**Background**
Data-centre technicians often need to connect one 40 Gbit/s QSFP+ switch port to four 10 Gbit/s SFP+ ports in the same rack. They need a ready-made breakout cable: one wide plug, four narrow ones, and the links between them. Plugs are swapped live from the aisle, in crowded panels.

**Goals**
- Bridge a cable run of at least 0.8 m to each SFP+ port.
- Keep each signal pair at 100 ohm within 10, and shield it from cage to cage.
- Draw no more than 0.1 W in all.
- Free each plug with one hand and a straight pull, without tools or moving a neighbour. The pull may reach 30 N (QSFP+) or 12.5 N (SFP+).
- Hold in the cage against 125 N (QSFP+) and 90 N (SFP+). Each link must stand a 90 N pull.

**Constraints**
- QSFP+ port (SFF-8436, SFF-8661): nose 18.35 x 8.5 mm, 52.4 mm deep; the cage's side flaps catch 29.6 mm behind its stop; 38 contacts at 0.8 mm.
- SFP+ port (SFF-8432, SFF-8431): nose 13.55 x 8.55 mm, 47.5 mm deep; the cage catches a post 2.6 mm wide and 0.65 mm high; 20 contacts at 0.8 mm.
- SFP+ ports stand 14.25 mm apart, so nothing outside the cage may be wider than 14 mm.
- No plug or handle may project more than 90 mm from the panel, and the links must turn within a 30 mm radius.
- Use at 0 to 70 °C, indoors.
- 50,000 cables a year, at a middle price: cost matters, but a plug that sticks in a live switch costs more.
- The maker assembles cables and makes small metal and plastic parts. Its casting tools open in a straight line, without side cores, and assembly is bench work.

The designer's answer:

Positions are in mm. In each plug, x runs rearward from the cage's mouth.

**What the ports and the technician ask**

The cages fix both noses, so the freedom lies in the links, the releases and whatever stands outside the panel. The hard cases are 125 N and 90 N on the latches, 90 N on one link, and a 12.5 N release in a row with as little as 0.25 mm between plugs.

**1. Four passive copper legs**

Optical links need a laser and driver at each end. Those take hundreds of milliwatts, against 0.1 W for all five plugs. At about 1 m, copper needs no amplifier.

A single trunk with a splitter would hold the same copper as four 4.2 mm legs, so it would be about 8.4 mm thick. If a leg bends to 23 mm, the trunk needs about 46 mm, which misses the 30 mm limit. Four separate legs also reach ports that are not side by side. Each holds two 30 AWG pairs with drains, one pair for each direction.

**2. Where the legs enter**

A copper ferrule on each leg's folded-back braid grounds it to the shell and takes the pull. Once the shells close, it is 4.94 mm wide and 4.55 mm high.

- In the QSFP+ plug, four in a row need 19.8 mm, wider than the 18.35 mm nose. Two by two they need 9.9 x 9.1 mm, which is higher than the nose. They therefore sit outside the cage, in a rear block 13.5 mm high.
- In the SFP+ plug, the single ferrule fits inside the nose, at x = -11 to -7. The rear block is left for the release.

**3. Split zinc shells**

Each shell is two nickel-plated zinc castings. Folded sheet would be lighter, but it cannot give shoulders, spring pockets, screw bosses and cable seats in one piece. Machining them is too slow for 200,000 narrow plugs a year.

Every inside feature opens along the tool's straight pull, so no side cores are needed. Floors go down to 0.65 mm, and the SFP+ shell to 0.45 mm above the latch's pivot. The SFP+ base carries the whole front of the nose, so its thin side walls stand on a floor. The cover hooks in behind it and needs only two screws.

The 1.0 mm cards rest on ledges. Bosses in their edge notches take the plugging force, not the solder joints. On the QSFP+ card the solder pads are staggered, 13.5 mm from the edge on top and 16.5 mm underneath, so each row keeps a ground plane.

**4. Freeing the QSFP+ cage's flaps**

The flaps lie on both sides, so one stainless slider, 0.46 mm thick, reaches both with a bridge and two arms. Two separate arms could be pulled unevenly and leave one flap caught.

The shell's shoulders carry the cable pull, not the slider. There are four, each 1.0 mm high. If one took all 125 N, its smallest flat face (1.15 x 1.0 mm) would see 109 MPa.

A 1.8 mm pull brings 40° cams out and lifts the flaps 0.4 mm past the shoulders. The arm tips turn in behind the base's wall, so they cannot splay or stub on the cage. A tooth under each arm ends the stroke both ways; pulling on draws the plug out.

**5. Sinking the SFP+ post**

The post must drop about 1 mm from a 1.8 mm pull. A wedge would slope at 27° (0.93 in 1.8). Dry friction of 0.45 is an angle of 24° at each face, and a wedge slides on two, so it could hang halfway.

I use a cast bell crank instead. Two legs reach across the plug into notches in a stainless slider, and the notches drive them both ways. The feet lie 8.1 mm from the pivot, so 1.8 mm swings the latch 13°. The post's rear corner, 4.1 mm ahead of the pivot, sinks 0.28 mm below the nose's face.

Under a 90 N pull, the tongue behind the post sees direct pull plus bending: 90/5.5 + 90 x 1.27/1.25 = about 108 MPa, or 131 MPa if the cage bears only on the post's outer edge. Zinc yields at about 210 MPa at room temperature, but this leaves out 70 °C and the sharp corner at the post's foot. That corner needs a radius, and the sum must be redone with both.

**6. A softer spring for the SFP+ release**

All ten springs are of stainless wire, 2 mm across, with ten active coils, and fitted at 5.6 mm. In the QSFP+ plug the wire is 0.25 mm thick and the free length 7.7 mm. At about 0.63 N/mm, a pair gives 2 x 0.63 x 2.1 = 2.6 N at rest and 4.9 N at full pull, to draw the slider back from under the cage's flaps.

The SFP+ release may take only 12.5 N, and 4.9 N for its springs would be too much. Their wire is 0.2 mm thick and their free length 9.2 mm. At about 0.24 N/mm, a pair gives 2 x 0.24 x 3.6 = 1.7 N at rest and 2.6 N at full pull. This holds the post up with 1.7 x 8.05 = about 14 N mm. The free lengths tell the two kinds apart on the bench.

**7. A handle beyond the crowd**

A hinged bail at the panel needs finger room that a 0.45 mm gap does not give. Nylon ring tabs put the grip in front of the plugs instead. They are moulded through holes in the sliders, so no fastener can come loose.

The QSFP+ strap runs straight above its legs to a ring with a 17.3 mm opening. The SFP+ tab forks round its boot and ends under the cable. The 14 mm limit leaves its ring an 11.6 mm opening.

**8. Closing the shield at the SFP+ mouth**

A collar of 0.05 mm stainless spring strip lies in a recessed band round the nose. Ten leaves on its four faces press on the cage. Cast fingers could not be that thin or springy.

**Making**

- Shells and SFP+ latch: hot-chamber zinc casting, with draft, cored screw holes and nickel plating.
- Sliders and collar: progressive dies, one strip thickness for each piece.
- Tabs: PA6 V0, moulded on the sliders.
- Boots: TPE, moulded on the legs. The SFP+ boot's slots open along the mould's pull.
- Ferrules: sawn from 5.2 x 0.25 mm soft copper tube and crimped.
- Springs: coiled, with closed ends.
- Cards: FR4, with printed contacts and an identity memory on each; neither is drawn.
- Bought: legs, M1.6 thread-forming screws, resin, ties and label.

**Assembly**

1. Strip the legs, fold back the braids, crimp the ferrules and mould the boots.
2. Mould the tabs on the sliders, and pass each leg through an SFP+ tab's eye.
3. Solder the pairs, transmit to far receive. Test, then cover the joints with resin.
4. SFP+: lay latch and slider in the base with PTFE grease, then press in the springs while their channels are open. Add card, ferrule and boot. Hook in the cover, drive two screws and spring the collar on.
5. QSFP+: lay card, ferrules, boot and springs in the base. Put the slider on the cover, close it and drive three screws.
6. Test again, label, coil and tie.

**Check against the brief**

- Reach 0.8 m: met, with legs of about 1 m.
- 100 ohm within 10, and shielding: to be tested.
- Power 0.1 W: to be tested; the estimate is 5 x 15 mW = 75 mW.
- Nose sizes, catches and contact pitch: met at nominal size; casting tolerance is still to be added, and the contacts to be drawn.
- 14 mm width outside the cage: met, with the rear block at 13.8 mm and the fork at about 13.8 mm. A 14.0 mm block would leave nothing for casting tolerance. This one leaves 0.2 mm, for 0.1 mm of tolerance and the slip between the halves, and its side walls are still 0.85 mm thick.
- 90 mm projection: met, at about 80 mm (QSFP+) and 60 mm (SFP+) with the tab fully pulled.
- One-handed, straight pull without tools or moving a neighbour: laid out so, but not shown until the rings and the latch's tail, below, are settled.
- Release at 30 N (QSFP+): to be tested.
- Release at 12.5 N (SFP+): to be tested, and the tightest target. With springs as stiff as the QSFP+ plug's, I estimate 8 to 10 N greased, but up to 14 N at the highest friction. The softer springs take off 4.9 - 2.6 = 2.3 N, and the pivot, 0.225 mm outside the post's middle, adds at most 14 x 0.225/8.05 = 0.39 N. That leaves about 6 to 8 N greased, and 12.1 N at the highest friction. The grease is not optional.
- Holding 125 N and 90 N: to be tested. The SFP+ pivot lies 0.225 mm outside the post's middle, so an even pull shuts the latch. If the cage bears only on the post's outer edge, 90 x 0.1 = 9 N mm works against the springs' 14. A further 0.1 mm of casting tolerance makes it 18, so the pivot and post heights need a closer one. A pivot level with the post's middle would make it 90 x 0.325 = 29 N mm, which the springs could not hold. The pivot's place costs a little of the post's drop, and leaves only 0.45 mm of shell above it, which trial castings must show to fill and to hold.
- 90 N on a leg: to be tested, mainly at the crimp and at the QSFP+ ferrule seat.
- 30 mm bend: to be tested; the legs are bought for 23 mm.
- 0 to 70 °C: to be tested, with the grease and boots.
- Straight-opening casting tools: met, as every inside feature opens along the pull.
- Volume: not shown; casting and bench times for 250,000 plugs a year must be worked out.
- Cost: not costed.

Open weak spots: the SFP+ ring takes only a fingertip, and its 1 mm rim will pull oval. With 12.5 N on one point it sees 0.318 x 12.5 x 6.3/0.098 = about 255 MPa, and the QSFP+ rim about 270 MPa at 30 N. Nylon yields at 80 MPa or less, so both rims must be thickened. The latch's tail rises 2.1 mm outside the cage during release; the buyer has yet to say what room is there. With all play taken up, the post sinks only 0.12 to 0.17 mm below the face. Casting tolerance must be added to that sum, and the slider's stroke lengthened if too little is left.

design.py (build123d, millimetres) builds the pieces and their assembly, and ends with product, the parts list, where each made piece names the folder of its shop programs. Its other words: bodies: what moves as one, the first standing still; joins: how the copies of a body hold; joints: a tree, each at 0 in the pose drawn; stops: copies that meet at the end of a range; loops: pins that close a linkage; springs: their two ends; cables: drawn only; order: each copy with the way it comes from, and how far; show: about six seconds of the product at work; along: threaded on before the wire is fixed; in_place: wound, tied or threaded where it sits; yearly: how many are made in a year; spec: the ratings, loads, sizes and flows of such a product; tools: tool points with their payload. Part 1 of 2:

FILE: design.py
"""Passive copper breakout cable, QSFP+ to 4 x SFP+, 1 m.

Each plug has its own frame: x runs rearward from the shoulder at the cage's mouth, and z = 0 is
the face of the nose that lies down. Pairs of numbers are (from, to).
"""
from itertools import product as pairings
from math import asin, cos, degrees, dist, pi, radians, sin, sqrt, tan

from build123d import *


SIDES = (1, -1)
DRAFT, OUTER_DRAFT, WALL_DRAFT, DEEP_DRAFT, ROOT_R = 1, 0.6, 1.3, 2.2, 0.3
LABEL_DEPTH, LABEL_R = 0.15, 1.2
PLAY, FIT = 0.15, 0.1  # running and locating clearances, to each side

# Legs: bought 30 AWG twinax, two pairs with drains; their foils and braid are left undrawn
LEG_D, WIRE_D, DRAIN_D = 4.2, 0.8, 0.25
# A ferrule is crimped from its tube to FERRULE_D, and the closing shells flatten it by SQUEEZE
FERRULE_TUBE, FERRULE_D, FERRULE_WALL, FERRULE_L, SQUEEZE = (5.2, 0.25), 4.8, 0.27, 4, 0.25
FERRULE_H, FERRULE_W = FERRULE_D - SQUEEZE, FERRULE_D + SQUEEZE * (pi / 2 - 1)
TAIL_L, Q_TAIL_LEAN, S_TAIL_LEAN = 4, 0.9, 0.45  # how the stripped pairs gather behind a card

# Cards, to SFF-8436 and SFF-8431
CARD_T, CARD_LIFT, CARD_BEVEL, FINGER_PITCH = 1, 2.25, 0.3, 0.8
CARD_L, CARD_RELIEF, NOTCH_L, NOTCH_DEPTH, NOTCH_AT = 25, 0.3, 2.4, 0.8, 21.4
PADS_AT = (13.5, 16.5)  # solder pads on top and underneath: staggered, so that each keeps a ground plane
RESIN_X, RESIN_RIM, RESIN_H = (-1.7, 4.2), 0.6, 1.3  # about the pads

Q_PINS, S_PINS = 38, 20
# Each finger's y: the low numbers run along a card's underside, the high ones back along its top
Q_PIN_Y, S_PIN_Y = [{n: first + FINGER_PITCH * (n - 1) if n <= count / 2 else last + FINGER_PITCH * (count - n) for n in range(1, count + 1)}
                    for count, first, last in ((Q_PINS, -7.4, -7), (S_PINS, -3.4, -3.8))]
# The wire map: plus, minus and drain of each pair. Transmit goes to the far end's receive
Q_TX = [(36, 37, 35), (3, 2, 4), (33, 34, 32), (6, 5, 7)]
Q_RX = [(17, 18, 16), (22, 21, 23), (14, 15, 13), (25, 24, 26)]
S_TX, S_RX = (18, 19, 17), (13, 12, 14)

# Thread-forming screws M1.6 in cored holes, and return springs
SCREW_D, SCREW_PITCH, SCREW_HOLE, LONG_SCREW_HOLE, HEAD_HOLE, HEAD_SINK = 1.6, 0.35, 2, 2.3, 3.5, 1.4
CORE_D, CORE_DEPTH = 1.5, 4.1
SHORT_SCREW, LONG_SCREW, HEAD_BOSS_D, THREAD_BOSS_D = 5, 10, 4.8, 3.4
HEAD_D, HEAD_H, CROSS = 3.2, 1.3, (1.6, 0.4, 1.4)
SPRING_D, SPRING_L, SPRING_COILS = 2, 5.6, 10
Q_SPRING_WIRE, Q_SPRING_FREE, S_SPRING_WIRE, S_SPRING_FREE = 0.25, 7.7, 0.2, 9.2  # the SFP+ release needs the softer pair

# QSFP+ nose, to SFF-8661: it enters a QSFP cage
Q_W, Q_H, Q_TIP, Q_RECESS = 18.35, 8.5, -52.4, 1.2
Q_STOP = Q_TIP + 4.2
Q_CATCH, Q_EDGE, Q_CARD_W = Q_STOP + 29.6, Q_STOP - 2.5, 16.4
Q_KEY_END, Q_KEY_W, Q_RIB_W, Q_FRONT = -32.2, 2, 0.8, -43.9
Q_WINDOW_X, Q_WINDOW_Y = (-50.7, -48.3), (5.3, 7)
# QSFP+ shell
Q_SPLIT, Q_AXIS, Q_LOW, Q_HIGH, Q_DECK = 6.4, Q_H / 2, -1.6, 11.9, 9.8
Q_BLOCK, Q_SLOPE, Q_REAR, Q_LABEL_X, Q_LABEL_W = 10.3, 0.9, 18, (1.9, 9.1), 15.2
Q_FLOOR, Q_ROOF, Q_ROOM_W, Q_ROOM_END, Q_PASSAGE_W = 0.65, 7.7, 16.9, -21.6, 13
Q_FERRULE_X, Q_THROAT, Q_FLANGE_X, Q_FLANGE_W = 1, 8.6, (11.5, 13.2), 11
Q_CLAMPS, Q_CLAMP_Y = [(Q_FRONT, -40), (-27.6, -25.8)], 7.4
Q_FRONT_SCREW, Q_REAR_SCREWS, Q_BOSS_TOP = (-23, 0), [(8, 6.6 * s) for s in SIDES], 3
Q_BOOT, Q_BOOT_END, Q_BUNDLE = 9.8, 30.5, 8.5
# QSFP+ release
Q_T, Q_BEND_R, Q_TRAVEL, CAM_ANGLE = 0.46, 0.5, 1.8, 40
Q_SLIDER_W, Q_BRIDGE_X, Q_BRIDGE_TOP = 18.2, (11.3, 16.4), 11.3
Q_GUSSET = 0.75  # between the bridge and each arm
Q_ARM_H, Q_FINGER_H, Q_FINGER_X, Q_JOGGLE_X, Q_JOGGLE = 2 * (Q_SPLIT - PLAY - Q_AXIS), 1.5, -17.7, (-12.6, -14.4), 0.95
Q_CAM_FLAT, Q_SHOULDER_Y, Q_LEAD_OUT = 1, 8.7, 0.9  # the cams lift the cage's flaps 0.4 past the shoulders
Q_TUCK, Q_TUCK_L, Q_TUCK_GAP = 0.9, 3, 0.5  # how far a tip steps in, its length, and the room before the wall
Q_ARM_Y, Q_CAM_FOOT = (Q_SLIDER_W - Q_T) / 2, Q_CATCH - PLAY
Q_CAM_TOP = Q_CAM_FOOT - Q_JOGGLE / tan(radians(CAM_ANGLE))
Q_TUCK_X = Q_CAM_TOP - Q_CAM_FLAT - Q_TUCK / tan(radians(CAM_ANGLE))
# An arm steps in behind the latch shoulder, out again as the cam, and ends behind the base's wall, which holds it in
Q_ARM = [(Q_BRIDGE_X[1], Q_ARM_Y), (Q_JOGGLE_X[0], Q_ARM_Y), (Q_JOGGLE_X[1], Q_ARM_Y - Q_JOGGLE), (Q_CAM_FOOT, Q_ARM_Y - Q_JOGGLE),
         (Q_CAM_TOP, Q_ARM_Y), (Q_CAM_TOP - Q_CAM_FLAT, Q_ARM_Y), (Q_TUCK_X, Q_ARM_Y - Q_TUCK), (Q_TUCK_X - Q_TUCK_L, Q_ARM_Y - Q_TUCK)]
Q_GROOVE_Y, Q_GROOVE_Z, Q_DEEP_END = 8.4, Q_AXIS - Q_ARM_H / 2 - PLAY, -10.4
Q_NOTCH_END, Q_NOTCH_H = Q_TUCK_X - Q_TUCK_GAP, Q_FINGER_H + 0.8  # the arms bear in their grooves before the fingers can
Q_NOTCH_Z = (Q_AXIS - Q_NOTCH_H / 2, Q_AXIS + Q_NOTCH_H / 2)
Q_LANCE_X, Q_LUG_H, Q_LUG_Y, Q_LUG_Z, Q_RELIEF_X, Q_RELIEF_W = (10.2, 15), 1.2, 7, 3.6, (9.8, 11.4), 0.6
Q_TOOTH_X, Q_TOOTH_H, Q_TOOTH_LEAD = (7.5, 14.5), 1.6, (0.5, 0.8)  # its lead draws the lug onto the spring as the shell closes
Q_SPRING_X, Q_SPRING_Y, Q_SPRING_Z = Q_LANCE_X[0] + Q_BEND_R + Q_T, 7.5, 3.3
Q_LUG = [(Q_RELIEF_X[0], Q_ARM_Y), (Q_SPRING_X - Q_T / 2, Q_ARM_Y), (Q_SPRING_X - Q_T / 2, Q_LUG_Y)]
Q_TAB_Z, Q_RING_X, Q_RING_R, Q_RING_RIM = (Q_DECK + FIT, Q_BRIDGE_TOP - Q_T), 68, 9.4, 1.5
Q_STRAP = [(12.6, 6.2), (17, 5.4), (26, 4.1), (39, 3.3), (48, 3.8), (61.5, 6.9)]
Q_RIVET_X, Q_RIVET_L, Q_RIVET_W, Q_RIVET_H = 14.6, 11.5, 1.7, 0.6
Q_SLOTS, Q_SLOT_L, Q_SLOT_W = [(Q_RIVET_X, 4.1 * k) for k in (-1, 0, 1)], 2.6, 1.2
Q_GRIPS, Q_GRIP_W, Q_GRIP_H = [(52, 5), (54, 6), (56, 7)], 0.8, 0.2  # place and length of each rib

# SFP+ nose, to SFF-8432: it enters an SFP cage
S_W, S_H, S_TIP, S_ROOM_W = 13.55, 8.55, -47.5, 12
S_OPEN, S_OPEN_W, S_EDGE, S_TONGUE_W = S_TIP + 10.4, 12.2, S_TIP + 3.2, 9.2
S_POST_X, S_POST_W, S_POST_H = (-5.15, -2.5), 2.6, 0.65
# SFP+ shell
S_SPLIT, S_LOW, S_HIGH, S_BLOCK, S_BLOCK_W = 3.1, -1.5, 9.95, 10.8, 13.8  # SFF-8432's 14, less casting tolerance
S_WALL, S_TIP_WALL, S_TIP_CHAMFER, S_LABEL_X, S_LABEL_W = 0.8, 1.9, 3, (-35.8, -13), 11.4
S_TIP_TOP, S_TIP_LEAD = 2.4, 0.4  # the tip wall passes the cage's connector, 5.4 high, by 0.75
S_SEAM, S_HOOK_L, S_HOOK_W = S_OPEN - 0.3, 1.2, 11.2  # the cover begins behind the nose, and hooks into it
S_CARD_W, S_TONGUE_L, S_CARD_Z = 11.6, 6.2, S_H - CARD_LIFT
S_CLAMPS, S_CLAMP_Y = [(S_OPEN, -34.5), (-21.2, -19.4)], 5
S_SCREWS, S_FERRULE_X, S_KEEL_ROOM = [(-2.2, 4.2 * s) for s in SIDES], -11, -5.7
S_BAY_W, S_BAY_FRONT, S_BAY_ROOF, S_YOKE_ROOM, S_WELL_Z = 11.7, 0.6, 9.1, 12.1, -0.7
S_FLANGE_X, S_FLANGE_W, S_NECK_W, S_NECK_TOP, S_TOWER_X, S_STOP_X = (5.5, 7.2), 9.8, 7.6, 6, 7.3, 9
S_BOOT_D, S_BOOT_END, S_RIB_X, S_RIB_PITCH, S_RIB_GAP, S_RIB_WEB, S_RIBS = (7.8, 6), 43.5, 16, 3, 0.9, 2, 8
# SFP+ shield collar
COLLAR_T, COLLAR_R, COLLAR_X, COLLAR_PEAK, COLLAR_SEAM = 0.05, 0.4, (-10.3, -3.9), -9, 0.4
BAND_DEPTH = 0.15
BAND_W, BAND_H, BAND_TOP = S_W - 2 * BAND_DEPTH, S_H - 2 * BAND_DEPTH, S_H - BAND_DEPTH
COLLAR_FLAT = BAND_W / 2 - COLLAR_R - FIT
LAND_X, LAND_W, PEGS = -5.6, 6.2, [(-7.5, 2.55 * s) for s in SIDES]
PEG_D, PEG_HOLE = 0.8, 1
LIP_X, LIP_R, LIP_H, LIP_ROOT = (COLLAR_PEAK, -6.4), 0.3, 0.65, 0.65  # the collar's ends turn down into a groove
LIP = [(LIP_ROOT, 0), ((COLLAR_SEAM + COLLAR_T) / 2, 0), ((COLLAR_SEAM + COLLAR_T) / 2, -LIP_H)]
LEAF = [(COLLAR_X[1], 0), (-3.6, 0), (-1.2, 0.5), (-0.5, 0.4)]  # the cage presses a leaf in by 0.2; its tip stays free
LATCH_LEAVES, SIDE_LEAVES, BACK_LEAVES = [(3.3, 5.8)], [(0.4, 2.9)], [(1.3, 3.3), (3.8, 5.8)]  # to each side of a face's middle
# SFP+ latch: a bell crank. Its pivot lies outside the middle of the post, so a pull on the cable shuts it
LATCH_W, LATCH_FRONT, LATCH_NOTCH, LATCH_T = 5.8, 0.2, (9, 2), 0.7
PIVOT, PIVOT_D, BEARING_Z, FOOT, FOOT_D = (1.6, 9.1), 0.7, 8.9, (2.4, 1.05), 1.2
YOKE_X, YOKE_W, YOKE_GAP, LATCH_SPLIT, SKIRT_Z, SKIRT_END = (1.2, 3), 11.6, 7.2, S_H - S_WALL, 6.2, 9.9
KEEL_FRONT, KEEL_W, KEEL_Z = -4.2, 4.2, 6.9
# SFP+ release
S_T, S_BEND_R, S_TRAVEL = 0.46, 0.46, 1.8
LATCH_SWING = degrees(asin((FOOT[0] + S_TRAVEL - PIVOT[0]) / dist(FOOT, PIVOT)) - asin((FOOT[0] - PIVOT[0]) / dist(FOOT, PIVOT)))
S_SLIDER_W, S_SLIDER_TOP, S_SLIDER_END, S_BAR_X, S_WINDOW_END = 11.2, S_BAY_ROOF - FIT, 15, (10.2, 11.1), 12.5
S_GAP_W = 8.4  # one thickness clear of the folds
S_LUG_X, S_LUG_W, S_CHEEK_Y = 9.5, 1.1, (S_SLIDER_W - S_T) / 2
S_SPRING_X, S_SPRING_Y, S_SPRING_Z, S_SEAT_Z, S_SEAT_ROOT = 3.7, 4, 7.1, (6.3, 7.9), 4.4
S_SEAT = [(S_SEAT_ROOT, S_CHEEK_Y), (S_SPRING_X - S_T / 2, S_CHEEK_Y), (S_SPRING_X - S_T / 2, LATCH_W / 2 + 3 * FIT)]
# A cheek: spring seat, a notch round the latch's foot, and the heel that ends the stroke
NOTCH_X, NOTCH_Z, HOOK_W, S_HEEL_X = (FOOT[0] - FOOT_D / 2 - FIT, FOOT[0] + FOOT_D / 2), FOOT[1] - FOOT_D / 2 - PLAY, 0.9, S_STOP_X - S_TRAVEL
S_CHEEK = [(S_BAR_X[0], S_SEAT_Z[1]), (S_SEAT_ROOT, S_SEAT_Z[1]), (S_SEAT_ROOT, S_NECK_TOP), (YOKE_X[1] + 0.4, 5), (NOTCH_X[1], FOOT[1]),
           (NOTCH_X[1], NOTCH_Z), (NOTCH_X[0], NOTCH_Z), (NOTCH_X[0], FOOT[1] + 0.4), (NOTCH_X[0] - 0.25, FOOT[1] + 1), (NOTCH_X[0] - HOOK_W, FOOT[1] + 1),
           (NOTCH_X[0] - HOOK_W, NOTCH_Z - HOOK_W), (S_SEAT_ROOT, NOTCH_Z - HOOK_W), (S_TOWER_X - S_TRAVEL - 0.3, S_SPLIT + FIT),
           (S_HEEL_X, 5.2), (S_HEEL_X, S_NECK_TOP), (S_SLIDER_END, S_NECK_TOP)]
EAR_Y, EAR_D, KEY_X, KEY_D = 3.3, 2.4, 14.6, 1
S_TAB_T, S_ROOT_T, S_ROOT_X, S_KNEE_X, S_TAB_SLOPE, S_TAB_LOW = 0.8, 1.6, (13.9, 16.7), 18.5, 30, -0.95
S_RING_X, S_RING_R, S_RING_RIM = 51.3, 6.3, 1
S_FORK = [(S_ROOT_X[0], 5.9), (22, 6.9), (34, 5.2), (42, 2.4), (45.7, 2.6)]  # within SFF-8432's 14, for ports 14.25 apart
S_EYE = [(15.5, 0), (17, 3.1), (22, 4.9), (29, 4.4), (34.5, 2.6), (36.5, 0)]
S_TAB_TOP = S_SLIDER_TOP - S_T / 2
S_KNEE_R, S_SLOPE_END = 5, S_KNEE_X + (S_TAB_TOP - S_TAB_LOW) / tan(radians(S_TAB_SLOPE))
S_TAB_LINE = [(S_ROOT_X[0], S_TAB_TOP), (S_KNEE_X, S_TAB_TOP), (S_SLOPE_END, S_TAB_LOW), (S_RING_X, S_TAB_LOW)]
S_LUG = [(S_BAR_X[1], S_TAB_TOP), (S_LUG_X, S_TAB_TOP), (S_LUG_X, S_HIGH)]

Q_POSE = (-127.4, -53.7, 83.8, 2.1)
S_POSES = [(78.1, -62.5, 95.3, 1.9), (92.2, -55.2, 100.7, 2.6), (105.6, -43.4, 108.7, 1.9), (117.6, -31.3, 115.4, 2.6)]
# The coil: at each angle about its centre, the radius and height of every strand
COIL, STRAND_PITCH = (-24, 26), 4.3
FAR_SIDE = {
    150: [(95.2, 2.2), (99, 4.2), (98.9, 8.6), (95, 6.5), (91.2, 8.7), (87.3, 6.6), (87.3, 2.2), (91.3, 4.3)],
    125: [(98.2, 2.3), (102.3, 3.8), (100.5, 8.1), (96.4, 6.7), (92.1, 7.7), (87.9, 6.3), (89.7, 2.2), (93.9, 2.9)],
    100: [(103.3, 2.2), (105, 6.4), (100, 6.7), (95.4, 6.8), (90.2, 7.3), (89, 2.6), (94, 2.2), (98.5, 2.2)],
    75: [(106.7, 4.1), (102.9, 7.2), (97.4, 6.4), (91.8, 7), (87.8, 4.4), (92, 2.2), (97.3, 2.2), (102.6, 2.2)],
    48.5: [(104.5, 7.2), (99.4, 6.9), (94.4, 6.7), None, (90.5, 2.2), (95.1, 2.3), (99.7, 2.2), (104.2, 2.2)],  # None: in the label
}
NEAR_SIDE = {
    -10: [(100.8, 2.6), (97.8, 7.2), (93.2, 7.5), (89.8, 2.8)],
    -35: [(93.6, 2.8), (92.6, 7.1), (88, 6.5), (88.7, 2.2)],
    -65: [(93, 2.2), (92.9, 6.5), (88.5, 6.6), (88.4, 2.2)],
    -95: [(93.6, 2.2), (95.5, 6.2), (90.6, 7.6), (88.8, 3.5)],
    -120: [(92.3, 2.2), (96.2, 4.2), (93.9, 8.1), (90.1, 5.9)],
    -145: [(90.3, 2.2), (95.3, 2.3), (95.2, 6.6), (90.3, 6.5)],
    -167: [(88.6, 2.2), (93.4, 2.3), (93.4, 6.7), (88.6, 6.6)],
}
TIE_POSES, TIE_W, TIE_T, HOOK_H, HOOK_ROWS = [(-115.5, 35.5, 84), (72.5, 46.5, -70)], 16, 0.7, 0.3, 13
TIE_SLOTS = [(0.5, 0), (1.5, 0), (1.5, 1), (0.5, 1), (-0.5, 1), (-1.5, 1), (-1.5, 0), (-0.5, 0)]  # column and layer
# The strands nest in the left tie, and lie square in the right one
LEFT_STRANDS = [(STRAND_PITCH * column * cos(radians(30)), STRAND_PITCH * (layer + (column + 1.5) % 2 / 2)) for column, layer in TIE_SLOTS]
RIGHT_STRANDS = [(STRAND_PITCH * column, STRAND_PITCH * layer) for column, layer in TIE_SLOTS]
SECOND_TURN = (6, 7, 4, 5)  # the strand that each leg becomes on its second turn
LEG_PLUGS = (2, 3, 0, 1)  # the SFP+ plug in which each leg ends
TIE_Z = HOOK_H + TIE_T + STRAND_PITCH / 2
WRAP_T, WRAP_R, WRAP_ARC = 0.15, 90, (1, 32)


def across(width, centre=0):
    return centre - width / 2, centre + width / 2


def grown(span, by):
    return span[0] - by, span[1] + by


def pad(x, y, z, r=0, edge=0, taper=DRAFT, pair=False, mode=Mode.ADD):
    """A block with the plan x by y at z[0], drafted toward z[1]. r rounds its corners, edge its far edges; pair mirrors it in y."""
    root = Plane((sum(x) / 2, sum(y) / 2, z[0]), (1, 0, 0), (0, 0, z[1] - z[0]))
    with BuildPart() as block:
        with BuildSketch(root):
            Rectangle(x[1] - x[0], y[1] - y[0])
        extrude(amount=abs(z[1] - z[0]))
        if taper:
            draft(block.faces().filter_by(Axis.Z, reverse=True), root, taper)
        if r:
            fillet(block.edges().filter_by(Plane.XY, reverse=True), r)
        if edge:
            far = block.faces().sort_by(Axis(root.origin, root.z_dir))[-1].edges()
            fillet(far if r else far.filter_by(Axis.X), edge)
        if pair:
            mirror(about=Plane.XZ)
    add(block.part, mode=mode)


def pocket(*sizes, **options):
    pad(*sizes, mode=Mode.SUBTRACT, **options)


def pins(places, d, z, taper=DRAFT, mode=Mode.ADD):
    """Round bosses or holes, d across at z[0] and drafted toward z[1]."""
    height = abs(z[1] - z[0])
    with Locations([Plane((x, y, (z[0] + z[1]) / 2), z_dir=(0, 0, z[1] - z[0])) for x, y in places]):
        if taper:
            Cone(d / 2, d / 2 - height * tan(radians(taper)), height, mode=mode)
        else:
            Cylinder(d / 2, height, mode=mode)


def rod(x, d, z, mode=Mode.ADD):
    """A cylinder along x, on the middle line at height z."""
    with Locations((sum(x) / 2, 0, z)):
        Cylinder(d / 2, x[1] - x[0], rotation=(0, 90, 0), mode=mode)


def side_profile(points, width, mode=Mode.ADD):
    """An outline in x and z, extruded to both sides."""
    with BuildSketch(Plane.XZ) as outline:
        with BuildLine():
            Polyline(points, close=True)
        make_face()
    extrude(outline.sketch, width / 2, both=True, mode=mode)


def strip(points, thickness, radius, plane):
    """The section of a strip that is bent along a middle line, with this inside radius."""
    with BuildSketch(plane) as section:
        with BuildLine():
            FilletPolyline(points, radius=radius + thickness / 2)
        trace(line_width=thickness)
    return section.sketch


def counterbores(places, face):
    pins(places, HEAD_HOLE, (face, face + HEAD_SINK), taper=2 * DRAFT, mode=Mode.SUBTRACT)


def cored_holes(places, z):
    pins(places, CORE_D, (z, z + CORE_DEPTH), mode=Mode.SUBTRACT)

def qsfp_cable_way(way):
    """Seat for the four ferrules, throat, and groove for the boot, sunk into one half."""
    for x, width, height, edge in ((grown((Q_FERRULE_X, Q_FERRULE_X + FERRULE_L), 0.25), 2 * FERRULE_W + 0.1, 2 * FERRULE_H, FERRULE_H / 2 - 0.2),
                                   ((Q_FERRULE_X + 1, Q_REAR), Q_THROAT, Q_THROAT, LEG_D / 2),
                                   (grown(Q_FLANGE_X, 0.25), Q_FLANGE_W + 0.1, Q_BOOT, 0.7),
                                   ((Q_FLANGE_X[0] + 1, Q_REAR + 1), Q_BOOT, Q_BOOT, Q_BOOT / 4)):
        pocket(x, across(width + 0.35), (Q_SPLIT, Q_AXIS + way * height / 2), edge=edge, taper=DEEP_DRAFT)


def qsfp_lead_outs():
    """A slope ahead of each latch shoulder takes the lifted flap over from the cam."""
    with BuildSketch(Plane.XY.offset(Q_GROOVE_Z)) as slopes:
        Polygon((Q_CATCH + FIT, Q_SHOULDER_Y - FIT / 2), (Q_CATCH + FIT, Q_W / 2), (Q_CATCH - Q_LEAD_OUT, Q_W / 2), align=None)
        mirror(about=Plane.XZ)
    extrude(slopes.sketch, Q_SPLIT - Q_GROOVE_Z, dir=(0, 0, 1), mode=Mode.SUBTRACT)

def qsfp_base_outside():
    pad((Q_FRONT, 1), across(Q_W), (Q_SPLIT, 0), edge=0.3, taper=OUTER_DRAFT)
    pad((0, Q_REAR), across(Q_W), (Q_SPLIT, Q_LOW), edge=0.6, taper=OUTER_DRAFT)
    counterbores([Q_FRONT_SCREW], 0)
    counterbores(Q_REAR_SCREWS, Q_LOW)


def make_qsfp_base():
    with BuildPart() as base:
        qsfp_base_outside()
        # Room for the card and the pairs
        pocket((Q_FRONT + 1, Q_ROOM_END), across(Q_ROOM_W), (Q_SPLIT, Q_FLOOR), r=0.5, edge=0.4, taper=WALL_DRAFT)
        pocket((Q_FRONT - 1, Q_FRONT + 2), across(Q_ROOM_W), (Q_SPLIT, CARD_LIFT - CARD_RELIEF), taper=WALL_DRAFT)
        pocket((Q_ROOM_END - 1, Q_FERRULE_X + 1), across(Q_PASSAGE_W), (Q_SPLIT, Q_FLOOR), edge=0.4, taper=WALL_DRAFT)
        for x in Q_CLAMPS:
            pad((x[0] + 0.1, x[1]), (Q_CLAMP_Y, Q_ROOM_W / 2 + 0.1), (Q_FLOOR, CARD_LIFT), pair=True)
        pad(across(NOTCH_L - 2 * FIT, Q_EDGE + NOTCH_AT), (Q_CARD_W / 2 - NOTCH_DEPTH + FIT, Q_ROOM_W / 2 + 0.4), (Q_FLOOR, CARD_LIFT + CARD_T), r=0.5, pair=True)
        qsfp_cable_way(-1)
        # Grooves for the slider: arm, latch recess with its shoulder, cam notch, stop slot
        pocket((Q_CATCH + 1, Q_REAR + 1), (Q_GROOVE_Y, Q_W), (Q_SPLIT, Q_GROOVE_Z), pair=True)
        pocket((Q_CATCH, Q_DEEP_END), (Q_GROOVE_Y - Q_JOGGLE, Q_W), (Q_SPLIT, Q_GROOVE_Z), pair=True)
        pocket((Q_NOTCH_END, Q_CATCH + 1), (Q_GROOVE_Y - Q_JOGGLE, Q_W), (Q_SPLIT, Q_NOTCH_Z[0]), pair=True)
        qsfp_lead_outs()
        pocket((Q_TOOTH_X[0], Q_TOOTH_X[1] + Q_TRAVEL), (Q_GROOVE_Y + 0.08, Q_W), (Q_GROOVE_Z, Q_GROOVE_Z - Q_TOOTH_H), taper=WALL_DRAFT, pair=True)
        # A pocket holds each spring at its fitted length, on a ledge beside and under the lug's slot
        pocket((Q_SPRING_X - FIT, Q_SPRING_X + SPRING_L + FIT / 2), (Q_SPRING_Y - SPRING_D / 2 - PLAY, Q_W), (Q_SPLIT, Q_SPRING_Z - SPRING_D / 2 - FIT), pair=True)
        pocket((Q_LANCE_X[0] - PLAY, Q_SPRING_X + 1), (Q_LUG_Y - 0.2, Q_W), (Q_SPLIT, Q_LUG_Z - Q_LUG_H / 2 - PLAY), pair=True)
        pins([Q_FRONT_SCREW], HEAD_BOSS_D, (Q_FLOOR, Q_BOSS_TOP), taper=2 * DRAFT)
        counterbores([Q_FRONT_SCREW], 0)
        pins([Q_FRONT_SCREW, *Q_REAR_SCREWS], LONG_SCREW_HOLE, (Q_SPLIT, Q_LOW), taper=DEEP_DRAFT, mode=Mode.SUBTRACT)
    return base.part


def qsfp_cover_outside():
    step = (Q_H + 1, Q_H - Q_RECESS)
    pad((Q_TIP, 2), across(Q_W), (Q_SPLIT, Q_H), r=0.4, edge=0.2, taper=OUTER_DRAFT)
    pad((0, Q_BLOCK), across(Q_W), (Q_SPLIT, Q_HIGH), edge=0.4, taper=OUTER_DRAFT)
    side_profile([(0, Q_H), (Q_SLOPE, Q_HIGH), (0, Q_HIGH)], Q_W, Mode.SUBTRACT)
    pad((Q_BLOCK - 1, Q_REAR), across(2 * Q_GROOVE_Y), (Q_SPLIT, Q_DECK), edge=0.4)
    pocket(Q_LABEL_X, across(Q_LABEL_W), (Q_HIGH, Q_HIGH - LABEL_DEPTH), r=LABEL_R, taper=0)
    # Recess for the cage's stop tab, key step and windows
    pocket((Q_TIP - 1, Q_STOP), (Q_RIB_W - Q_W / 2, Q_W), step, taper=0)
    pocket((Q_TIP - 1, Q_KEY_END), (Q_W / 2 - Q_KEY_W, Q_W), step, taper=0)
    pocket(Q_WINDOW_X, Q_WINDOW_Y, (step[1], Q_SPLIT), r=0.3, pair=True)


def make_qsfp_cover():
    card_top = CARD_LIFT + CARD_T
    with BuildPart() as cover:
        qsfp_cover_outside()
        # Inside: bulkhead, card clamps, upper latch shoulders, spring keepers
        pocket((Q_FRONT + 1, Q_FERRULE_X + 1), across(Q_PASSAGE_W), (Q_SPLIT, Q_ROOF), r=0.5, edge=0.4)
        qsfp_cable_way(1)
        pad((Q_FRONT, Q_FRONT + 1), across(Q_ROOM_W - 0.2), (Q_SPLIT, card_top + CARD_RELIEF))
        fillet(cover.edges().filter_by(Axis.Y).sort_by_distance((Q_FRONT, 0, Q_SPLIT))[0], ROOT_R)
        for x in Q_CLAMPS:
            pad(x, (Q_CLAMP_Y, Q_ROOM_W / 2 - 0.1), (Q_SPLIT, card_top + FIT), pair=True)
        pad((Q_NOTCH_END + FIT, Q_CATCH), (Q_GROOVE_Y - Q_JOGGLE + FIT, Q_SLIDER_W / 2), (Q_SPLIT, Q_NOTCH_Z[1]), taper=0, pair=True)
        qsfp_lead_outs()
        pad((Q_SPRING_X, Q_SPRING_X + SPRING_L - FIT), (Q_SPRING_Y - SPRING_D / 2, Q_SPRING_Y), (Q_SPLIT, Q_SPRING_Z + SPRING_D / 2 + PLAY), pair=True)
        pins([Q_FRONT_SCREW], THREAD_BOSS_D, (Q_ROOF, Q_BOSS_TOP))
        cored_holes([Q_FRONT_SCREW], Q_BOSS_TOP)
        cored_holes(Q_REAR_SCREWS, Q_SPLIT)
    return cover.part


def make_qsfp_slider():
    low, high = across(Q_ARM_H, Q_AXIS)
    finger, tip, (front, rear) = across(Q_FINGER_H, Q_AXIS), Q_ARM[-1][0], Q_BRIDGE_X
    deck = Q_BRIDGE_TOP - Q_T / 2
    with BuildPart() as slider:
        # One arm: its bent line, cut to its outline
        extrude(strip(Q_ARM, Q_T, Q_BEND_R, Plane.XY), high + Q_GUSSET, dir=(0, 0, 1))
        side_profile([(rear, low), (Q_TOOTH_X[1], low), (Q_TOOTH_X[1], low - Q_TOOTH_H), (Q_TOOTH_X[0] + Q_TOOTH_LEAD[0], low - Q_TOOTH_H),
                      (Q_TOOTH_X[0], low - Q_TOOTH_H + Q_TOOTH_LEAD[1]), (Q_TOOTH_X[0], low),
                      (Q_FINGER_X, low), (Q_FINGER_X, finger[0]), (tip, finger[0]), (tip, finger[1]), (Q_FINGER_X, finger[1]), (Q_FINGER_X, high),
                      (front - Q_GUSSET, high), (front, high + Q_GUSSET), (rear, high + Q_GUSSET)], 2 * Q_W, Mode.INTERSECT)
        # The spring's lug is lanced inward
        pocket(Q_LANCE_X, (0, Q_W), across(Q_LUG_H, Q_LUG_Z), taper=0)
        pocket(Q_RELIEF_X, (0, Q_W), across(Q_LUG_H + 2 * Q_RELIEF_W, Q_LUG_Z), taper=0)
        extrude(strip(Q_LUG, Q_T, Q_BEND_R, Plane.XY.offset(Q_LUG_Z)), Q_LUG_H / 2, both=True)
        mirror(about=Plane.XZ)
        bridge = [(-Q_ARM_Y, high), (-Q_ARM_Y, deck), (Q_ARM_Y, deck), (Q_ARM_Y, high)]
        extrude(strip(bridge, Q_T, Q_BEND_R, Plane.YZ.offset(front)), rear - front, dir=(1, 0, 0))
        with BuildSketch(Plane.XY.offset(deck)), Locations(Q_SLOTS):
            SlotOverall(Q_SLOT_L, Q_SLOT_W, rotation=90)
        extrude(amount=Q_T, both=True, mode=Mode.SUBTRACT)
    return slider.part


def make_qsfp_pull_tab():
    with BuildPart() as tab:
        with BuildSketch(Plane.XY.offset(Q_TAB_Z[0])):
            with BuildLine():
                Spline(Q_STRAP)
                mirror(about=Plane.XZ)
                for x, y in (Q_STRAP[0], Q_STRAP[-1]):
                    Line((x, y), (x, -y))
            make_face()
            with Locations((Q_RING_X, 0)):
                Circle(Q_RING_R, mode=Mode.SUBTRACT)
        extrude(amount=Q_TAB_Z[1] - Q_TAB_Z[0])
        with Locations((Q_RING_X, 0, sum(Q_TAB_Z) / 2)):
            Torus(Q_RING_R, Q_RING_RIM / 2)
        for x, length in Q_GRIPS:
            pad(across(Q_GRIP_W, x), across(length), (Q_TAB_Z[1], Q_TAB_Z[1] + Q_GRIP_H), r=0.3, taper=0)
        # Webs run through the slider's slots and join in one head
        with BuildSketch(Plane.XY.offset(Q_TAB_Z[1])), Locations(Q_SLOTS):
            SlotOverall(Q_SLOT_L, Q_SLOT_W, rotation=90)
        extrude(amount=Q_T)
        with BuildSketch(Plane.XY.offset(Q_BRIDGE_TOP)), Locations((Q_RIVET_X, 0)):
            SlotOverall(Q_RIVET_L, Q_RIVET_W, rotation=90)
        extrude(amount=Q_RIVET_H)
        fillet(tab.faces().sort_by(Axis.Z)[-1].edges(), 0.3)
    return tab.part


def make_qsfp_boot():
    with BuildPart() as boot:
        with BuildSketch(Plane.YZ.offset(Q_FLANGE_X[0])):
            RectangleRounded(Q_BOOT, Q_BOOT, (Q_BOOT - Q_BUNDLE + LEG_D) / 2)
        extrude(amount=Q_BOOT_END - Q_FLANGE_X[0])
        with BuildSketch(Plane.YZ.offset(Q_FLANGE_X[0])):
            RectangleRounded(Q_FLANGE_W, Q_BOOT, 1)
        extrude(amount=Q_FLANGE_X[1] - Q_FLANGE_X[0])
        with BuildSketch(Plane.YZ):  # the four legs, taped into a bundle; the tape is left undrawn
            RectangleRounded(Q_BUNDLE, Q_BUNDLE, LEG_D / 2)
        extrude(amount=Q_BOOT_END, mode=Mode.SUBTRACT)
    return boot.part


def sfp_nose(face):
    pad((S_TIP, COLLAR_X[0] - FIT), across(S_W), (S_SPLIT, face), r=0.5, edge=0.3, taper=OUTER_DRAFT)


def sfp_rear(band, block_face):
    """Recessed band for the collar, and rear block."""
    pad((COLLAR_X[0] - 1, 1), across(BAND_W), (S_SPLIT, band), edge=COLLAR_R, taper=OUTER_DRAFT)
    pad((0, S_BLOCK), across(S_BLOCK_W), (S_SPLIT, block_face), r=0.3, edge=0.2, taper=WALL_DRAFT)


def sfp_rooms(front, depth, way):
    """Room for the card, the cradle that flattens the ferrule, and the leg's way."""
    pocket((front, S_FERRULE_X), across(S_ROOM_W), (S_SPLIT, depth), r=0.5, edge=0.4, taper=WALL_DRAFT)
    pocket((S_FERRULE_X - 1, S_FERRULE_X + FERRULE_L + FIT), across(FERRULE_W + PLAY), (S_SPLIT, S_SPLIT + way * FERRULE_H / 2), edge=LEG_D / 2, taper=WALL_DRAFT)
    rod((S_FERRULE_X + 1, S_FLANGE_X[0]), LEG_D, S_SPLIT, Mode.SUBTRACT)


def sfp_mouth(mode=Mode.SUBTRACT):
    """The nose is open over the card's fingers, and over its tip wall."""
    pad((S_TIP - 1, S_OPEN), across(S_OPEN_W), (S_H, S_TIP_TOP), taper=WALL_DRAFT, mode=mode)
    lean = (S_H - S_TIP_TOP) * tan(radians(WALL_DRAFT))
    pad((S_TIP + S_TIP_WALL, S_OPEN - lean), across(S_OPEN_W - 2 * lean), (S_TIP_TOP, S_WALL), taper=WALL_DRAFT, mode=mode)
    side_profile([(S_TIP - 1, S_TIP_TOP - S_TIP_LEAD), (S_TIP, S_TIP_TOP - S_TIP_LEAD), (S_TIP + S_TIP_LEAD, S_TIP_TOP), (S_TIP - 1, S_TIP_TOP)], S_HOOK_W, mode)


def sfp_base_outside():
    band, step = (BAND_TOP, S_H), COLLAR_X[0] - FIT
    # The base has the whole nose, so its side walls stand on a floor
    sfp_nose(0)
    pocket((S_SEAM, 0), across(2 * S_W), (S_SPLIT, -1), taper=0)
    sfp_nose(S_H)
    sfp_rear(BAND_TOP, S_HIGH)
    side_profile([(S_TIP, S_H - S_TIP_CHAMFER), (S_TIP + S_TIP_CHAMFER, S_H), (S_TIP, S_H)], S_W, Mode.SUBTRACT)
    pocket(S_LABEL_X, across(S_LABEL_W), (S_H, S_H - LABEL_DEPTH), r=LABEL_R, taper=0)
    # Lands, pegs and a groove that hold the collar
    with BuildSketch(Plane.XY.offset(band[0])) as land:
        Polygon((step - 1, -COLLAR_FLAT), (step, -COLLAR_FLAT), (COLLAR_PEAK - FIT, 0), (step, COLLAR_FLAT), (step - 1, COLLAR_FLAT), align=None)
    extrude(land.sketch, BAND_DEPTH)
    pad((LAND_X + FIT, 1), across(LAND_W - 2 * FIT), band, r=0.5, taper=0)
    pins(PEGS, PEG_D, band, taper=0)
    pocket(grown(LIP_X, FIT), across(COLLAR_SEAM + 2 * LIP_R), (BAND_TOP, BAND_TOP - LIP_H - FIT), taper=2 * DRAFT)


def make_sfp_base():
    roof, spring_roof, rear = S_H - S_WALL, S_SPRING_Z + SPRING_D / 2 + FIT, S_BAR_X[0] - FIT
    with BuildPart() as base:
        sfp_base_outside()
        sfp_rooms(S_OPEN - 2, roof, 1)
        # Bulkhead, card clamps and keys, screw holes
        pad((S_OPEN - 1, S_OPEN + 1), across(S_ROOM_W + 0.2), (roof, S_CARD_Z + CARD_RELIEF), taper=WALL_DRAFT)
        for x in S_CLAMPS:
            pad(x, (S_CLAMP_Y, S_ROOM_W / 2 + 0.1), (roof, S_CARD_Z), taper=WALL_DRAFT, pair=True)
        pad(across(NOTCH_L - 2 * FIT, S_EDGE + NOTCH_AT), (S_CARD_W / 2 - NOTCH_DEPTH + FIT, S_ROOM_W / 2 + 0.6), (roof, S_CARD_Z - CARD_T), r=0.5, pair=True)
        cored_holes(S_SCREWS, S_SPLIT)
        sfp_mouth()
        # Rooms for the latch's keel and yoke, the groove in which it rocks, and the slider's bay
        pocket((S_KEEL_ROOM, 1), across(KEEL_W + 0.6), (S_SPLIT, roof), r=0.5, taper=WALL_DRAFT)
        for end, z in ((YOKE_X[1] + 0.4, BEARING_Z), (S_FLANGE_X[0], spring_roof)):
            pocket((S_BAY_FRONT, end), across(S_YOKE_ROOM), (S_SPLIT, z), taper=WALL_DRAFT)
        pocket((PIVOT[0] - PIVOT_D / 2 - FIT / 2, PIVOT[0] + PIVOT_D / 2 + FIT), across(YOKE_W + 0.2), (BEARING_Z, PIVOT[1] + PIVOT_D / 2 + FIT / 2))
        pocket((S_SEAT_ROOT, S_BLOCK + 1), across(S_BAY_W), (S_SPLIT, spring_roof), taper=WALL_DRAFT)
        pocket((rear, S_BLOCK + 1), across(S_SLIDER_W + 0.25), (spring_roof, S_BAY_ROOF))
        # Two posts seat the springs, and hold the boot's neck down
        pad((S_SPRING_X + SPRING_L, rear), (LATCH_W / 2, S_FLANGE_W / 2), (spring_roof, S_NECK_TOP), pair=True)
        # Slots for the latch
        pocket((0, S_BLOCK + 1), across(LATCH_W + 2 * PLAY), (S_SPLIT, S_HIGH), taper=0)
        pocket((S_POST_X[0] - FIT - PLAY, 1), across(S_POST_W + 2 * PLAY), (roof, S_HIGH), r=0.6, taper=0)
    return base.part


def sfp_cover_outside():
    sfp_nose(0)
    pocket((S_TIP - 1, S_SEAM + FIT), across(2 * S_W), (S_SPLIT, -1), taper=0)
    sfp_rear(BAND_DEPTH, S_LOW)
    counterbores(S_SCREWS, BAND_DEPTH)

def make_sfp_cover():
    card_face, side, ledge = S_CARD_Z - CARD_T - FIT, S_NECK_W / 2 + FIT, FOOT[1] - FOOT_D / 2 - PLAY
    with BuildPart() as cover:
        sfp_cover_outside()
        sfp_rooms(S_OPEN + 1, S_WALL, -1)
        # Hook, bulkhead, card clamps and screw holes
        pad((S_SEAM - S_HOOK_L, S_OPEN + 1), across(S_HOOK_W), (S_WALL, 2 * S_WALL), r=0.5, taper=0)
        pad((S_OPEN, S_OPEN + 1), across(S_ROOM_W - 0.15), (S_SPLIT, card_face - CARD_RELIEF))
        for x, (y, z) in pairings(S_CLAMPS, ((S_ROOM_W / 2 + 0.2, S_SPLIT), (S_ROOM_W / 2 - 0.05, card_face))):
            pad(x, (S_CLAMP_Y, y), (S_WALL, z), pair=True)
        pins(S_SCREWS, SCREW_HOLE, (S_SPLIT, 0), taper=2 * DRAFT, mode=Mode.SUBTRACT)
        # A ledge under the latch's feet, lanes for the slider's hooks, and a well for the boot
        pocket((S_BAY_FRONT, S_TOWER_X), across(S_YOKE_ROOM), (S_SPLIT, ledge), taper=WALL_DRAFT)
        pocket((S_BAY_FRONT + FIT, S_TOWER_X - FIT), (YOKE_GAP / 2 + 0.8, S_SLIDER_W / 2 + 0.2), (ledge, S_WELL_Z), pair=True)
        pocket((S_FLANGE_X[0] - 0.2, S_TOWER_X - FIT), across(S_SLIDER_W), (ledge, S_WELL_Z))
        pocket((S_FLANGE_X[0], S_BLOCK + 1), across(2 * side), (S_SPLIT, S_WELL_Z), edge=ROOT_R)
        # Two towers hold the boot's flange and the springs, and carry and stop the slider
        for x, y in ((S_TOWER_X, S_FLANGE_W / 2), (S_STOP_X, S_BAY_W / 2 - FIT)):
            pad((x, S_BLOCK - 0.05), (side, y), (S_SPLIT, S_NECK_TOP - FIT), pair=True)
    return cover.part

def sfp_latch_outside():
    face, (tip, shoulder), (x, z), r = S_H - FIT / 2, S_POST_X, PIVOT, PIVOT_D / 2
    pad((LATCH_FRONT, S_BLOCK), across(LATCH_W), (LATCH_SPLIT, S_HIGH))
    # Tongue, and the latch post with its lead-in
    pad((tip, 1), across(S_POST_W), (LATCH_SPLIT, S_H + S_POST_H), r=0.5, taper=0)
    side_profile([(tip, face), (shoulder - 1, S_H + S_POST_H), (tip, S_H + S_POST_H)], LATCH_W, Mode.SUBTRACT)
    pocket((shoulder, LATCH_FRONT + FIT / 2), across(LATCH_W), (face, S_HIGH), taper=0)
    # The yoke: a round ridge to rock on, and two legs with round feet
    side_profile([(YOKE_X[0], LATCH_SPLIT), (x - r, z), (x + r, z), (x + r, z - 0.6), (YOKE_X[1], LATCH_SPLIT),
                  (FOOT[0] + FOOT_D / 2, FOOT[1]), (FOOT[0] - FOOT_D / 2, FOOT[1])], YOKE_W)
    for (x, z), d in ((PIVOT, PIVOT_D), (FOOT, FOOT_D)):
        with Locations((x, 0, z)):
            Cylinder(d / 2, YOKE_W, rotation=(90, 0, 0))


def make_sfp_latch():
    under = S_HIGH - LATCH_T
    with BuildPart() as latch:
        sfp_latch_outside()
        pocket((0, S_SEAT_ROOT), (YOKE_W / 2 - LATCH_SPLIT * tan(radians(DRAFT)), YOKE_W), (0, LATCH_SPLIT), pair=True)
        pocket((0, S_SEAT_ROOT), across(YOKE_GAP), (0, SKIRT_Z), edge=0.5, taper=2 * DRAFT)
        # The keel stiffens the tongue and stops it against the shell; two skirts keep the springs in
        pad((KEEL_FRONT, PIVOT[0]), across(KEEL_W), (LATCH_SPLIT, KEEL_Z))
        pad((PIVOT[0], S_BLOCK), across(LATCH_W), (LATCH_SPLIT, SKIRT_Z))
        pocket((YOKE_X[1], S_BLOCK + 1), across(KEEL_W), (SKIRT_Z, under), edge=0.4, taper=2 * DRAFT)
        pocket((SKIRT_END, S_BLOCK + 1), across(YOKE_W), (SKIRT_Z, under))
        pocket((LATCH_NOTCH[0], S_BLOCK + 1), across(LATCH_NOTCH[1]), (under, S_HIGH), r=0.7, taper=0)
    return latch.part


def make_sfp_slider():
    y, deck = S_CHEEK_Y, (S_SLIDER_TOP - S_T, S_SLIDER_TOP)
    with BuildPart() as slider:
        channel = [(-y, S_LOW), (-y, S_TAB_TOP), (y, S_TAB_TOP), (y, S_LOW)]
        extrude(strip(channel, S_T, S_BEND_R, Plane.YZ), S_SLIDER_END, dir=(1, 0, 0))
        side_profile([*S_CHEEK, (S_SLIDER_END, S_HIGH), (S_BAR_X[0], S_HIGH)], S_BLOCK_W, Mode.INTERSECT)
        pocket((S_BAR_X[1], S_WINDOW_END), across(S_GAP_W), deck, r=0.5, taper=0)
        for s in SIDES:  # the springs' seats are bent inward
            extrude(strip([(x, y * s) for x, y in S_SEAT], S_T, S_BEND_R, Plane.XY.offset(S_SPRING_Z)), (S_SEAT_Z[1] - S_SEAT_Z[0]) / 2, both=True)
        # A lug stands up in the notch of the latch's tail
        extrude(strip(S_LUG, S_T, S_BEND_R, Plane.XZ), S_LUG_W / 2, both=True)
        # The channel runs on into the pull tab, where two ears steady it and two holes key it
        pins([(S_SLIDER_END, EAR_Y * s) for s in SIDES], EAR_D, deck, taper=0)
        pins([(KEY_X, EAR_Y * s) for s in SIDES], KEY_D, deck, taper=0, mode=Mode.SUBTRACT)
    return slider.part


def make_sfp_pull_tab():
    with BuildPart() as tab:
        # The fork slopes from above the boot to under the cable
        extrude(strip(S_TAB_LINE, S_TAB_T, S_KNEE_R, Plane.XZ), S_BLOCK_W, both=True)
        pad(S_ROOT_X, across(2 * S_BLOCK_W), across(S_ROOT_T, S_TAB_TOP), taper=0)
        with BuildSketch(Plane.XY.offset(S_LOW)):
            with BuildLine():
                Spline(S_FORK)
                mirror(about=Plane.XZ)
                for x, y in (S_FORK[0], S_FORK[-1]):
                    Line((x, y), (x, -y))
            make_face()
            with BuildLine():
                Spline(S_EYE + [(x, -y) for x, y in S_EYE[-2:0:-1]], periodic=True)
            make_face(mode=Mode.SUBTRACT)
            with Locations((S_RING_X, 0)):
                Circle(S_RING_R, mode=Mode.SUBTRACT)
        extrude(amount=S_HIGH - S_LOW, mode=Mode.INTERSECT)
        with Locations((S_RING_X, 0, S_TAB_LOW)):
            Torus(S_RING_R, S_RING_RIM / 2)
        add(make_sfp_slider(), mode=Mode.SUBTRACT)
    return tab.part


def make_sfp_boot():
    root, inside = S_BLOCK + PLAY, (S_WELL_Z - S_SPLIT, S_NECK_TOP - S_SPLIT)
    with BuildPart() as boot:
        with BuildSketch():
            Polygon((root, 0), (S_BOOT_END, 0), (S_BOOT_END, S_BOOT_D[1] / 2), (root, S_BOOT_D[0] / 2), align=None)
        revolve(axis=Axis.X)
        fillet(boot.edges().sort_by(Axis.X)[-1], 0.4)
        # Slots, in turn from above and below and from the sides, let it bend
        for k in range(S_RIBS):
            with Locations(Pos(S_RIB_X + k * S_RIB_PITCH) * Rot(90 * k)), Locations([(0, 0, (S_RIB_WEB + S_BOOT_D[0]) / 2 * s) for s in SIDES]):
                Box(S_RIB_GAP, S_BOOT_D[0], S_BOOT_D[0], mode=Mode.SUBTRACT)
        # Neck and flange
        for z in inside:
            pad((S_FLANGE_X[0] + 1, root + 0.1), across(S_NECK_W), (0, z), edge=ROOT_R)
            pad(S_FLANGE_X, across(S_FLANGE_W), (0, z), edge=ROOT_R)
        rod((0, S_BOOT_END), LEG_D, 0, Mode.SUBTRACT)
    return boot.part


def make_sfp_shield_collar():
    (front, rear), top = COLLAR_X, (BAND_H / 2, BAND_H / 2 + COLLAR_T)
    leaf = strip(LEAF, COLLAR_T, COLLAR_R, Plane.XZ)
    with BuildPart() as collar:
        with BuildSketch(Plane.YZ.offset(front)):
            RectangleRounded(BAND_W + 2 * COLLAR_T, BAND_H + 2 * COLLAR_T, COLLAR_R + COLLAR_T)
            offset(amount=-COLLAR_T, mode=Mode.SUBTRACT)
        extrude(amount=rear - front)
        # The two ends meet on the latch side
        with BuildSketch(Plane.XY.offset(top[0])):
            Polygon((front, -COLLAR_FLAT), (COLLAR_PEAK, 0), (front, COLLAR_FLAT), align=None)
        extrude(amount=COLLAR_T, mode=Mode.SUBTRACT)
        pocket(COLLAR_X, across(2 * LIP_ROOT), top, taper=0)
        for s in SIDES:
            lip = strip([(y * s, z + sum(top) / 2) for y, z in LIP], COLLAR_T, LIP_R, Plane.YZ.offset(LIP_X[0]))
            extrude(lip, LIP_X[1] - LIP_X[0], dir=(1, 0, 0))
        pocket((LAND_X, 0), across(LAND_W), top, r=0.5, taper=0)
        pins(PEGS, PEG_HOLE, top, taper=0, mode=Mode.SUBTRACT)
        # Spring leaves on all four faces press on the cage
        for turn, size, spans in ((0, BAND_H, LATCH_LEAVES), (90, BAND_W, SIDE_LEAVES), (180, BAND_H, BACK_LEAVES), (270, BAND_W, SIDE_LEAVES)):
            for (a, b), s in pairings(spans, SIDES):
                extrude(Rot(turn) * Pos(0, (a + b) / 2 * s, (size + COLLAR_T) / 2) * leaf, (b - a) / 2, both=True)
    return collar.part


def card(width, tongue_w, tongue_l):
    """A paddle card from its leading edge at x = 0, with a notch in each side."""
    with BuildPart() as board:
        with BuildSketch() as outline:
            with Locations((CARD_L / 2, 0)):
                Rectangle(CARD_L, width)
            with Locations([(NOTCH_AT, (width / 2 - NOTCH_DEPTH + 1) * s) for s in SIDES]):
                RectangleRounded(NOTCH_L, 2, 0.5, mode=Mode.SUBTRACT)
            if tongue_l:
                with Locations([(0, (tongue_w / 2 + 2) * s) for s in SIDES]):
                    RectangleRounded(2 * tongue_l, 4, 0.5, mode=Mode.SUBTRACT)
            chamfer(outline.vertices().group_by(Axis.X)[0], CARD_BEVEL)
        extrude(amount=CARD_T)
        for z, way in ((0, 1), (CARD_T, -1)):
            side_profile([(0, z), (CARD_BEVEL, z), (0, z + way * CARD_BEVEL)], width, Mode.SUBTRACT)
    return board.part


def make_qsfp_card():
    return card(Q_CARD_W, Q_CARD_W, 0)


def make_sfp_card():
    return card(S_CARD_W, S_TONGUE_W, S_TONGUE_L)


def resin(pin_y, pairs):
    """A bed of resin over the solder joints of two pairs, and over the pairs behind them."""
    ys = [pin_y[pin] for pair in pairs for pin in pair]
    with BuildPart() as bed:
        pad(RESIN_X, across(max(ys) - min(ys) + 2 * RESIN_RIM), (0, RESIN_H), r=1, edge=0.6, taper=0)
    return bed.part


def resin_at(pin_y, pairs):
    ys = [pin_y[pin] for pair in pairs for pin in pair]
    return (min(ys) + max(ys)) / 2


def make_ferrule():
    """Crimped on a leg's folded-back braid, it grounds the braid and takes the pull."""
    with BuildPart() as sleeve:
        with BuildSketch():
            SlotOverall(FERRULE_W, FERRULE_H, rotation=90)
            offset(amount=-FERRULE_WALL, mode=Mode.SUBTRACT)
        extrude(amount=FERRULE_L)
    return sleeve.part


def spring(wire):
    """A return spring at its fitted length, drawn as a tube."""
    with BuildPart() as coil:
        with BuildSketch():
            Circle(SPRING_D / 2)
            Circle(SPRING_D / 2 - wire, mode=Mode.SUBTRACT)
        extrude(amount=SPRING_L)
    return coil.part


def make_qsfp_spring():
    return spring(Q_SPRING_WIRE)


def make_sfp_spring():
    return spring(S_SPRING_WIRE)


def screw(length):
    """Thread-forming M1.6 with an ISO 7045 pan head."""
    with BuildPart() as pan:
        pins([(0, 0)], HEAD_D, (0, HEAD_H), taper=0)
        fillet(pan.edges().sort_by(Axis.Z)[-1], 0.7)
        pins([(0, 0)], SCREW_D, (0, -length), taper=0)
        for turn in (0, 90):
            with Locations(Pos(0, 0, HEAD_H) * Rot(0, 0, turn)):
                Box(*CROSS, mode=Mode.SUBTRACT)
    return pan.part


def tie(strands):
    """Hook-and-loop tape round eight strands; its hooks are drawn as rows."""
    outer, r = [p for k, p in enumerate(strands) if k % 4 != 3], STRAND_PITCH / 2
    rows = [(TIE_T + HOOK_H, TIE_W / HOOK_ROWS * (k - HOOK_ROWS // 2), HOOK_H) for k in range(HOOK_ROWS)]
    with BuildSketch() as centres:
        Polygon(outer, align=None)
    with BuildPart() as tape:
        for t, x, half in [(TIE_T, 0, TIE_W / 2), *rows]:
            with BuildSketch(Plane.YZ.offset(x)):
                offset(centres.sketch, r + t)
                offset(centres.sketch, r, mode=Mode.SUBTRACT)
            extrude(amount=half, both=True)
    return tape.part


def make_label():
    with BuildPart() as label:
        with BuildSketch(Plane.XZ), Locations((WRAP_R, 0)):
            Circle(LEG_D / 2 + WRAP_T)
            Circle(LEG_D / 2, mode=Mode.SUBTRACT)
        revolve(axis=Axis.Z, revolution_arc=WRAP_ARC[1] - WRAP_ARC[0])
    return label.part


def lying(x, y, heading, tilt, nose):
    return Pos(x, y, -nose * sin(radians(tilt))) * Rot(0, 0, heading) * Rot(0, -tilt, 0)


def at(place, *point):
    return (place * Pos(*point)).position


def way(place, *direction):
    return at(place, *direction) - place.position


QSFP = lying(*Q_POSE, Q_FRONT)
SFPS = [lying(*pose, S_TIP) for pose in S_POSES]
LEFT_TIE, RIGHT_TIE = [Pos(x, y, TIE_Z) * Rot(0, 0, heading) for x, y, heading in TIE_POSES]
LABEL = RIGHT_TIE * Pos(-TIE_W / 2, -1.5 * STRAND_PITCH - WRAP_R, STRAND_PITCH) * Rot(0, 0, 90 + WRAP_ARC[0])
ALONG, FLIP = Rot(0, 90, 0), Rot(180, 0, 0)
Q_CARD = QSFP * Pos(Q_EDGE, 0, CARD_LIFT)
Q_CARD_FACES = [Q_CARD * Pos(0, 0, CARD_T), Q_CARD * FLIP]
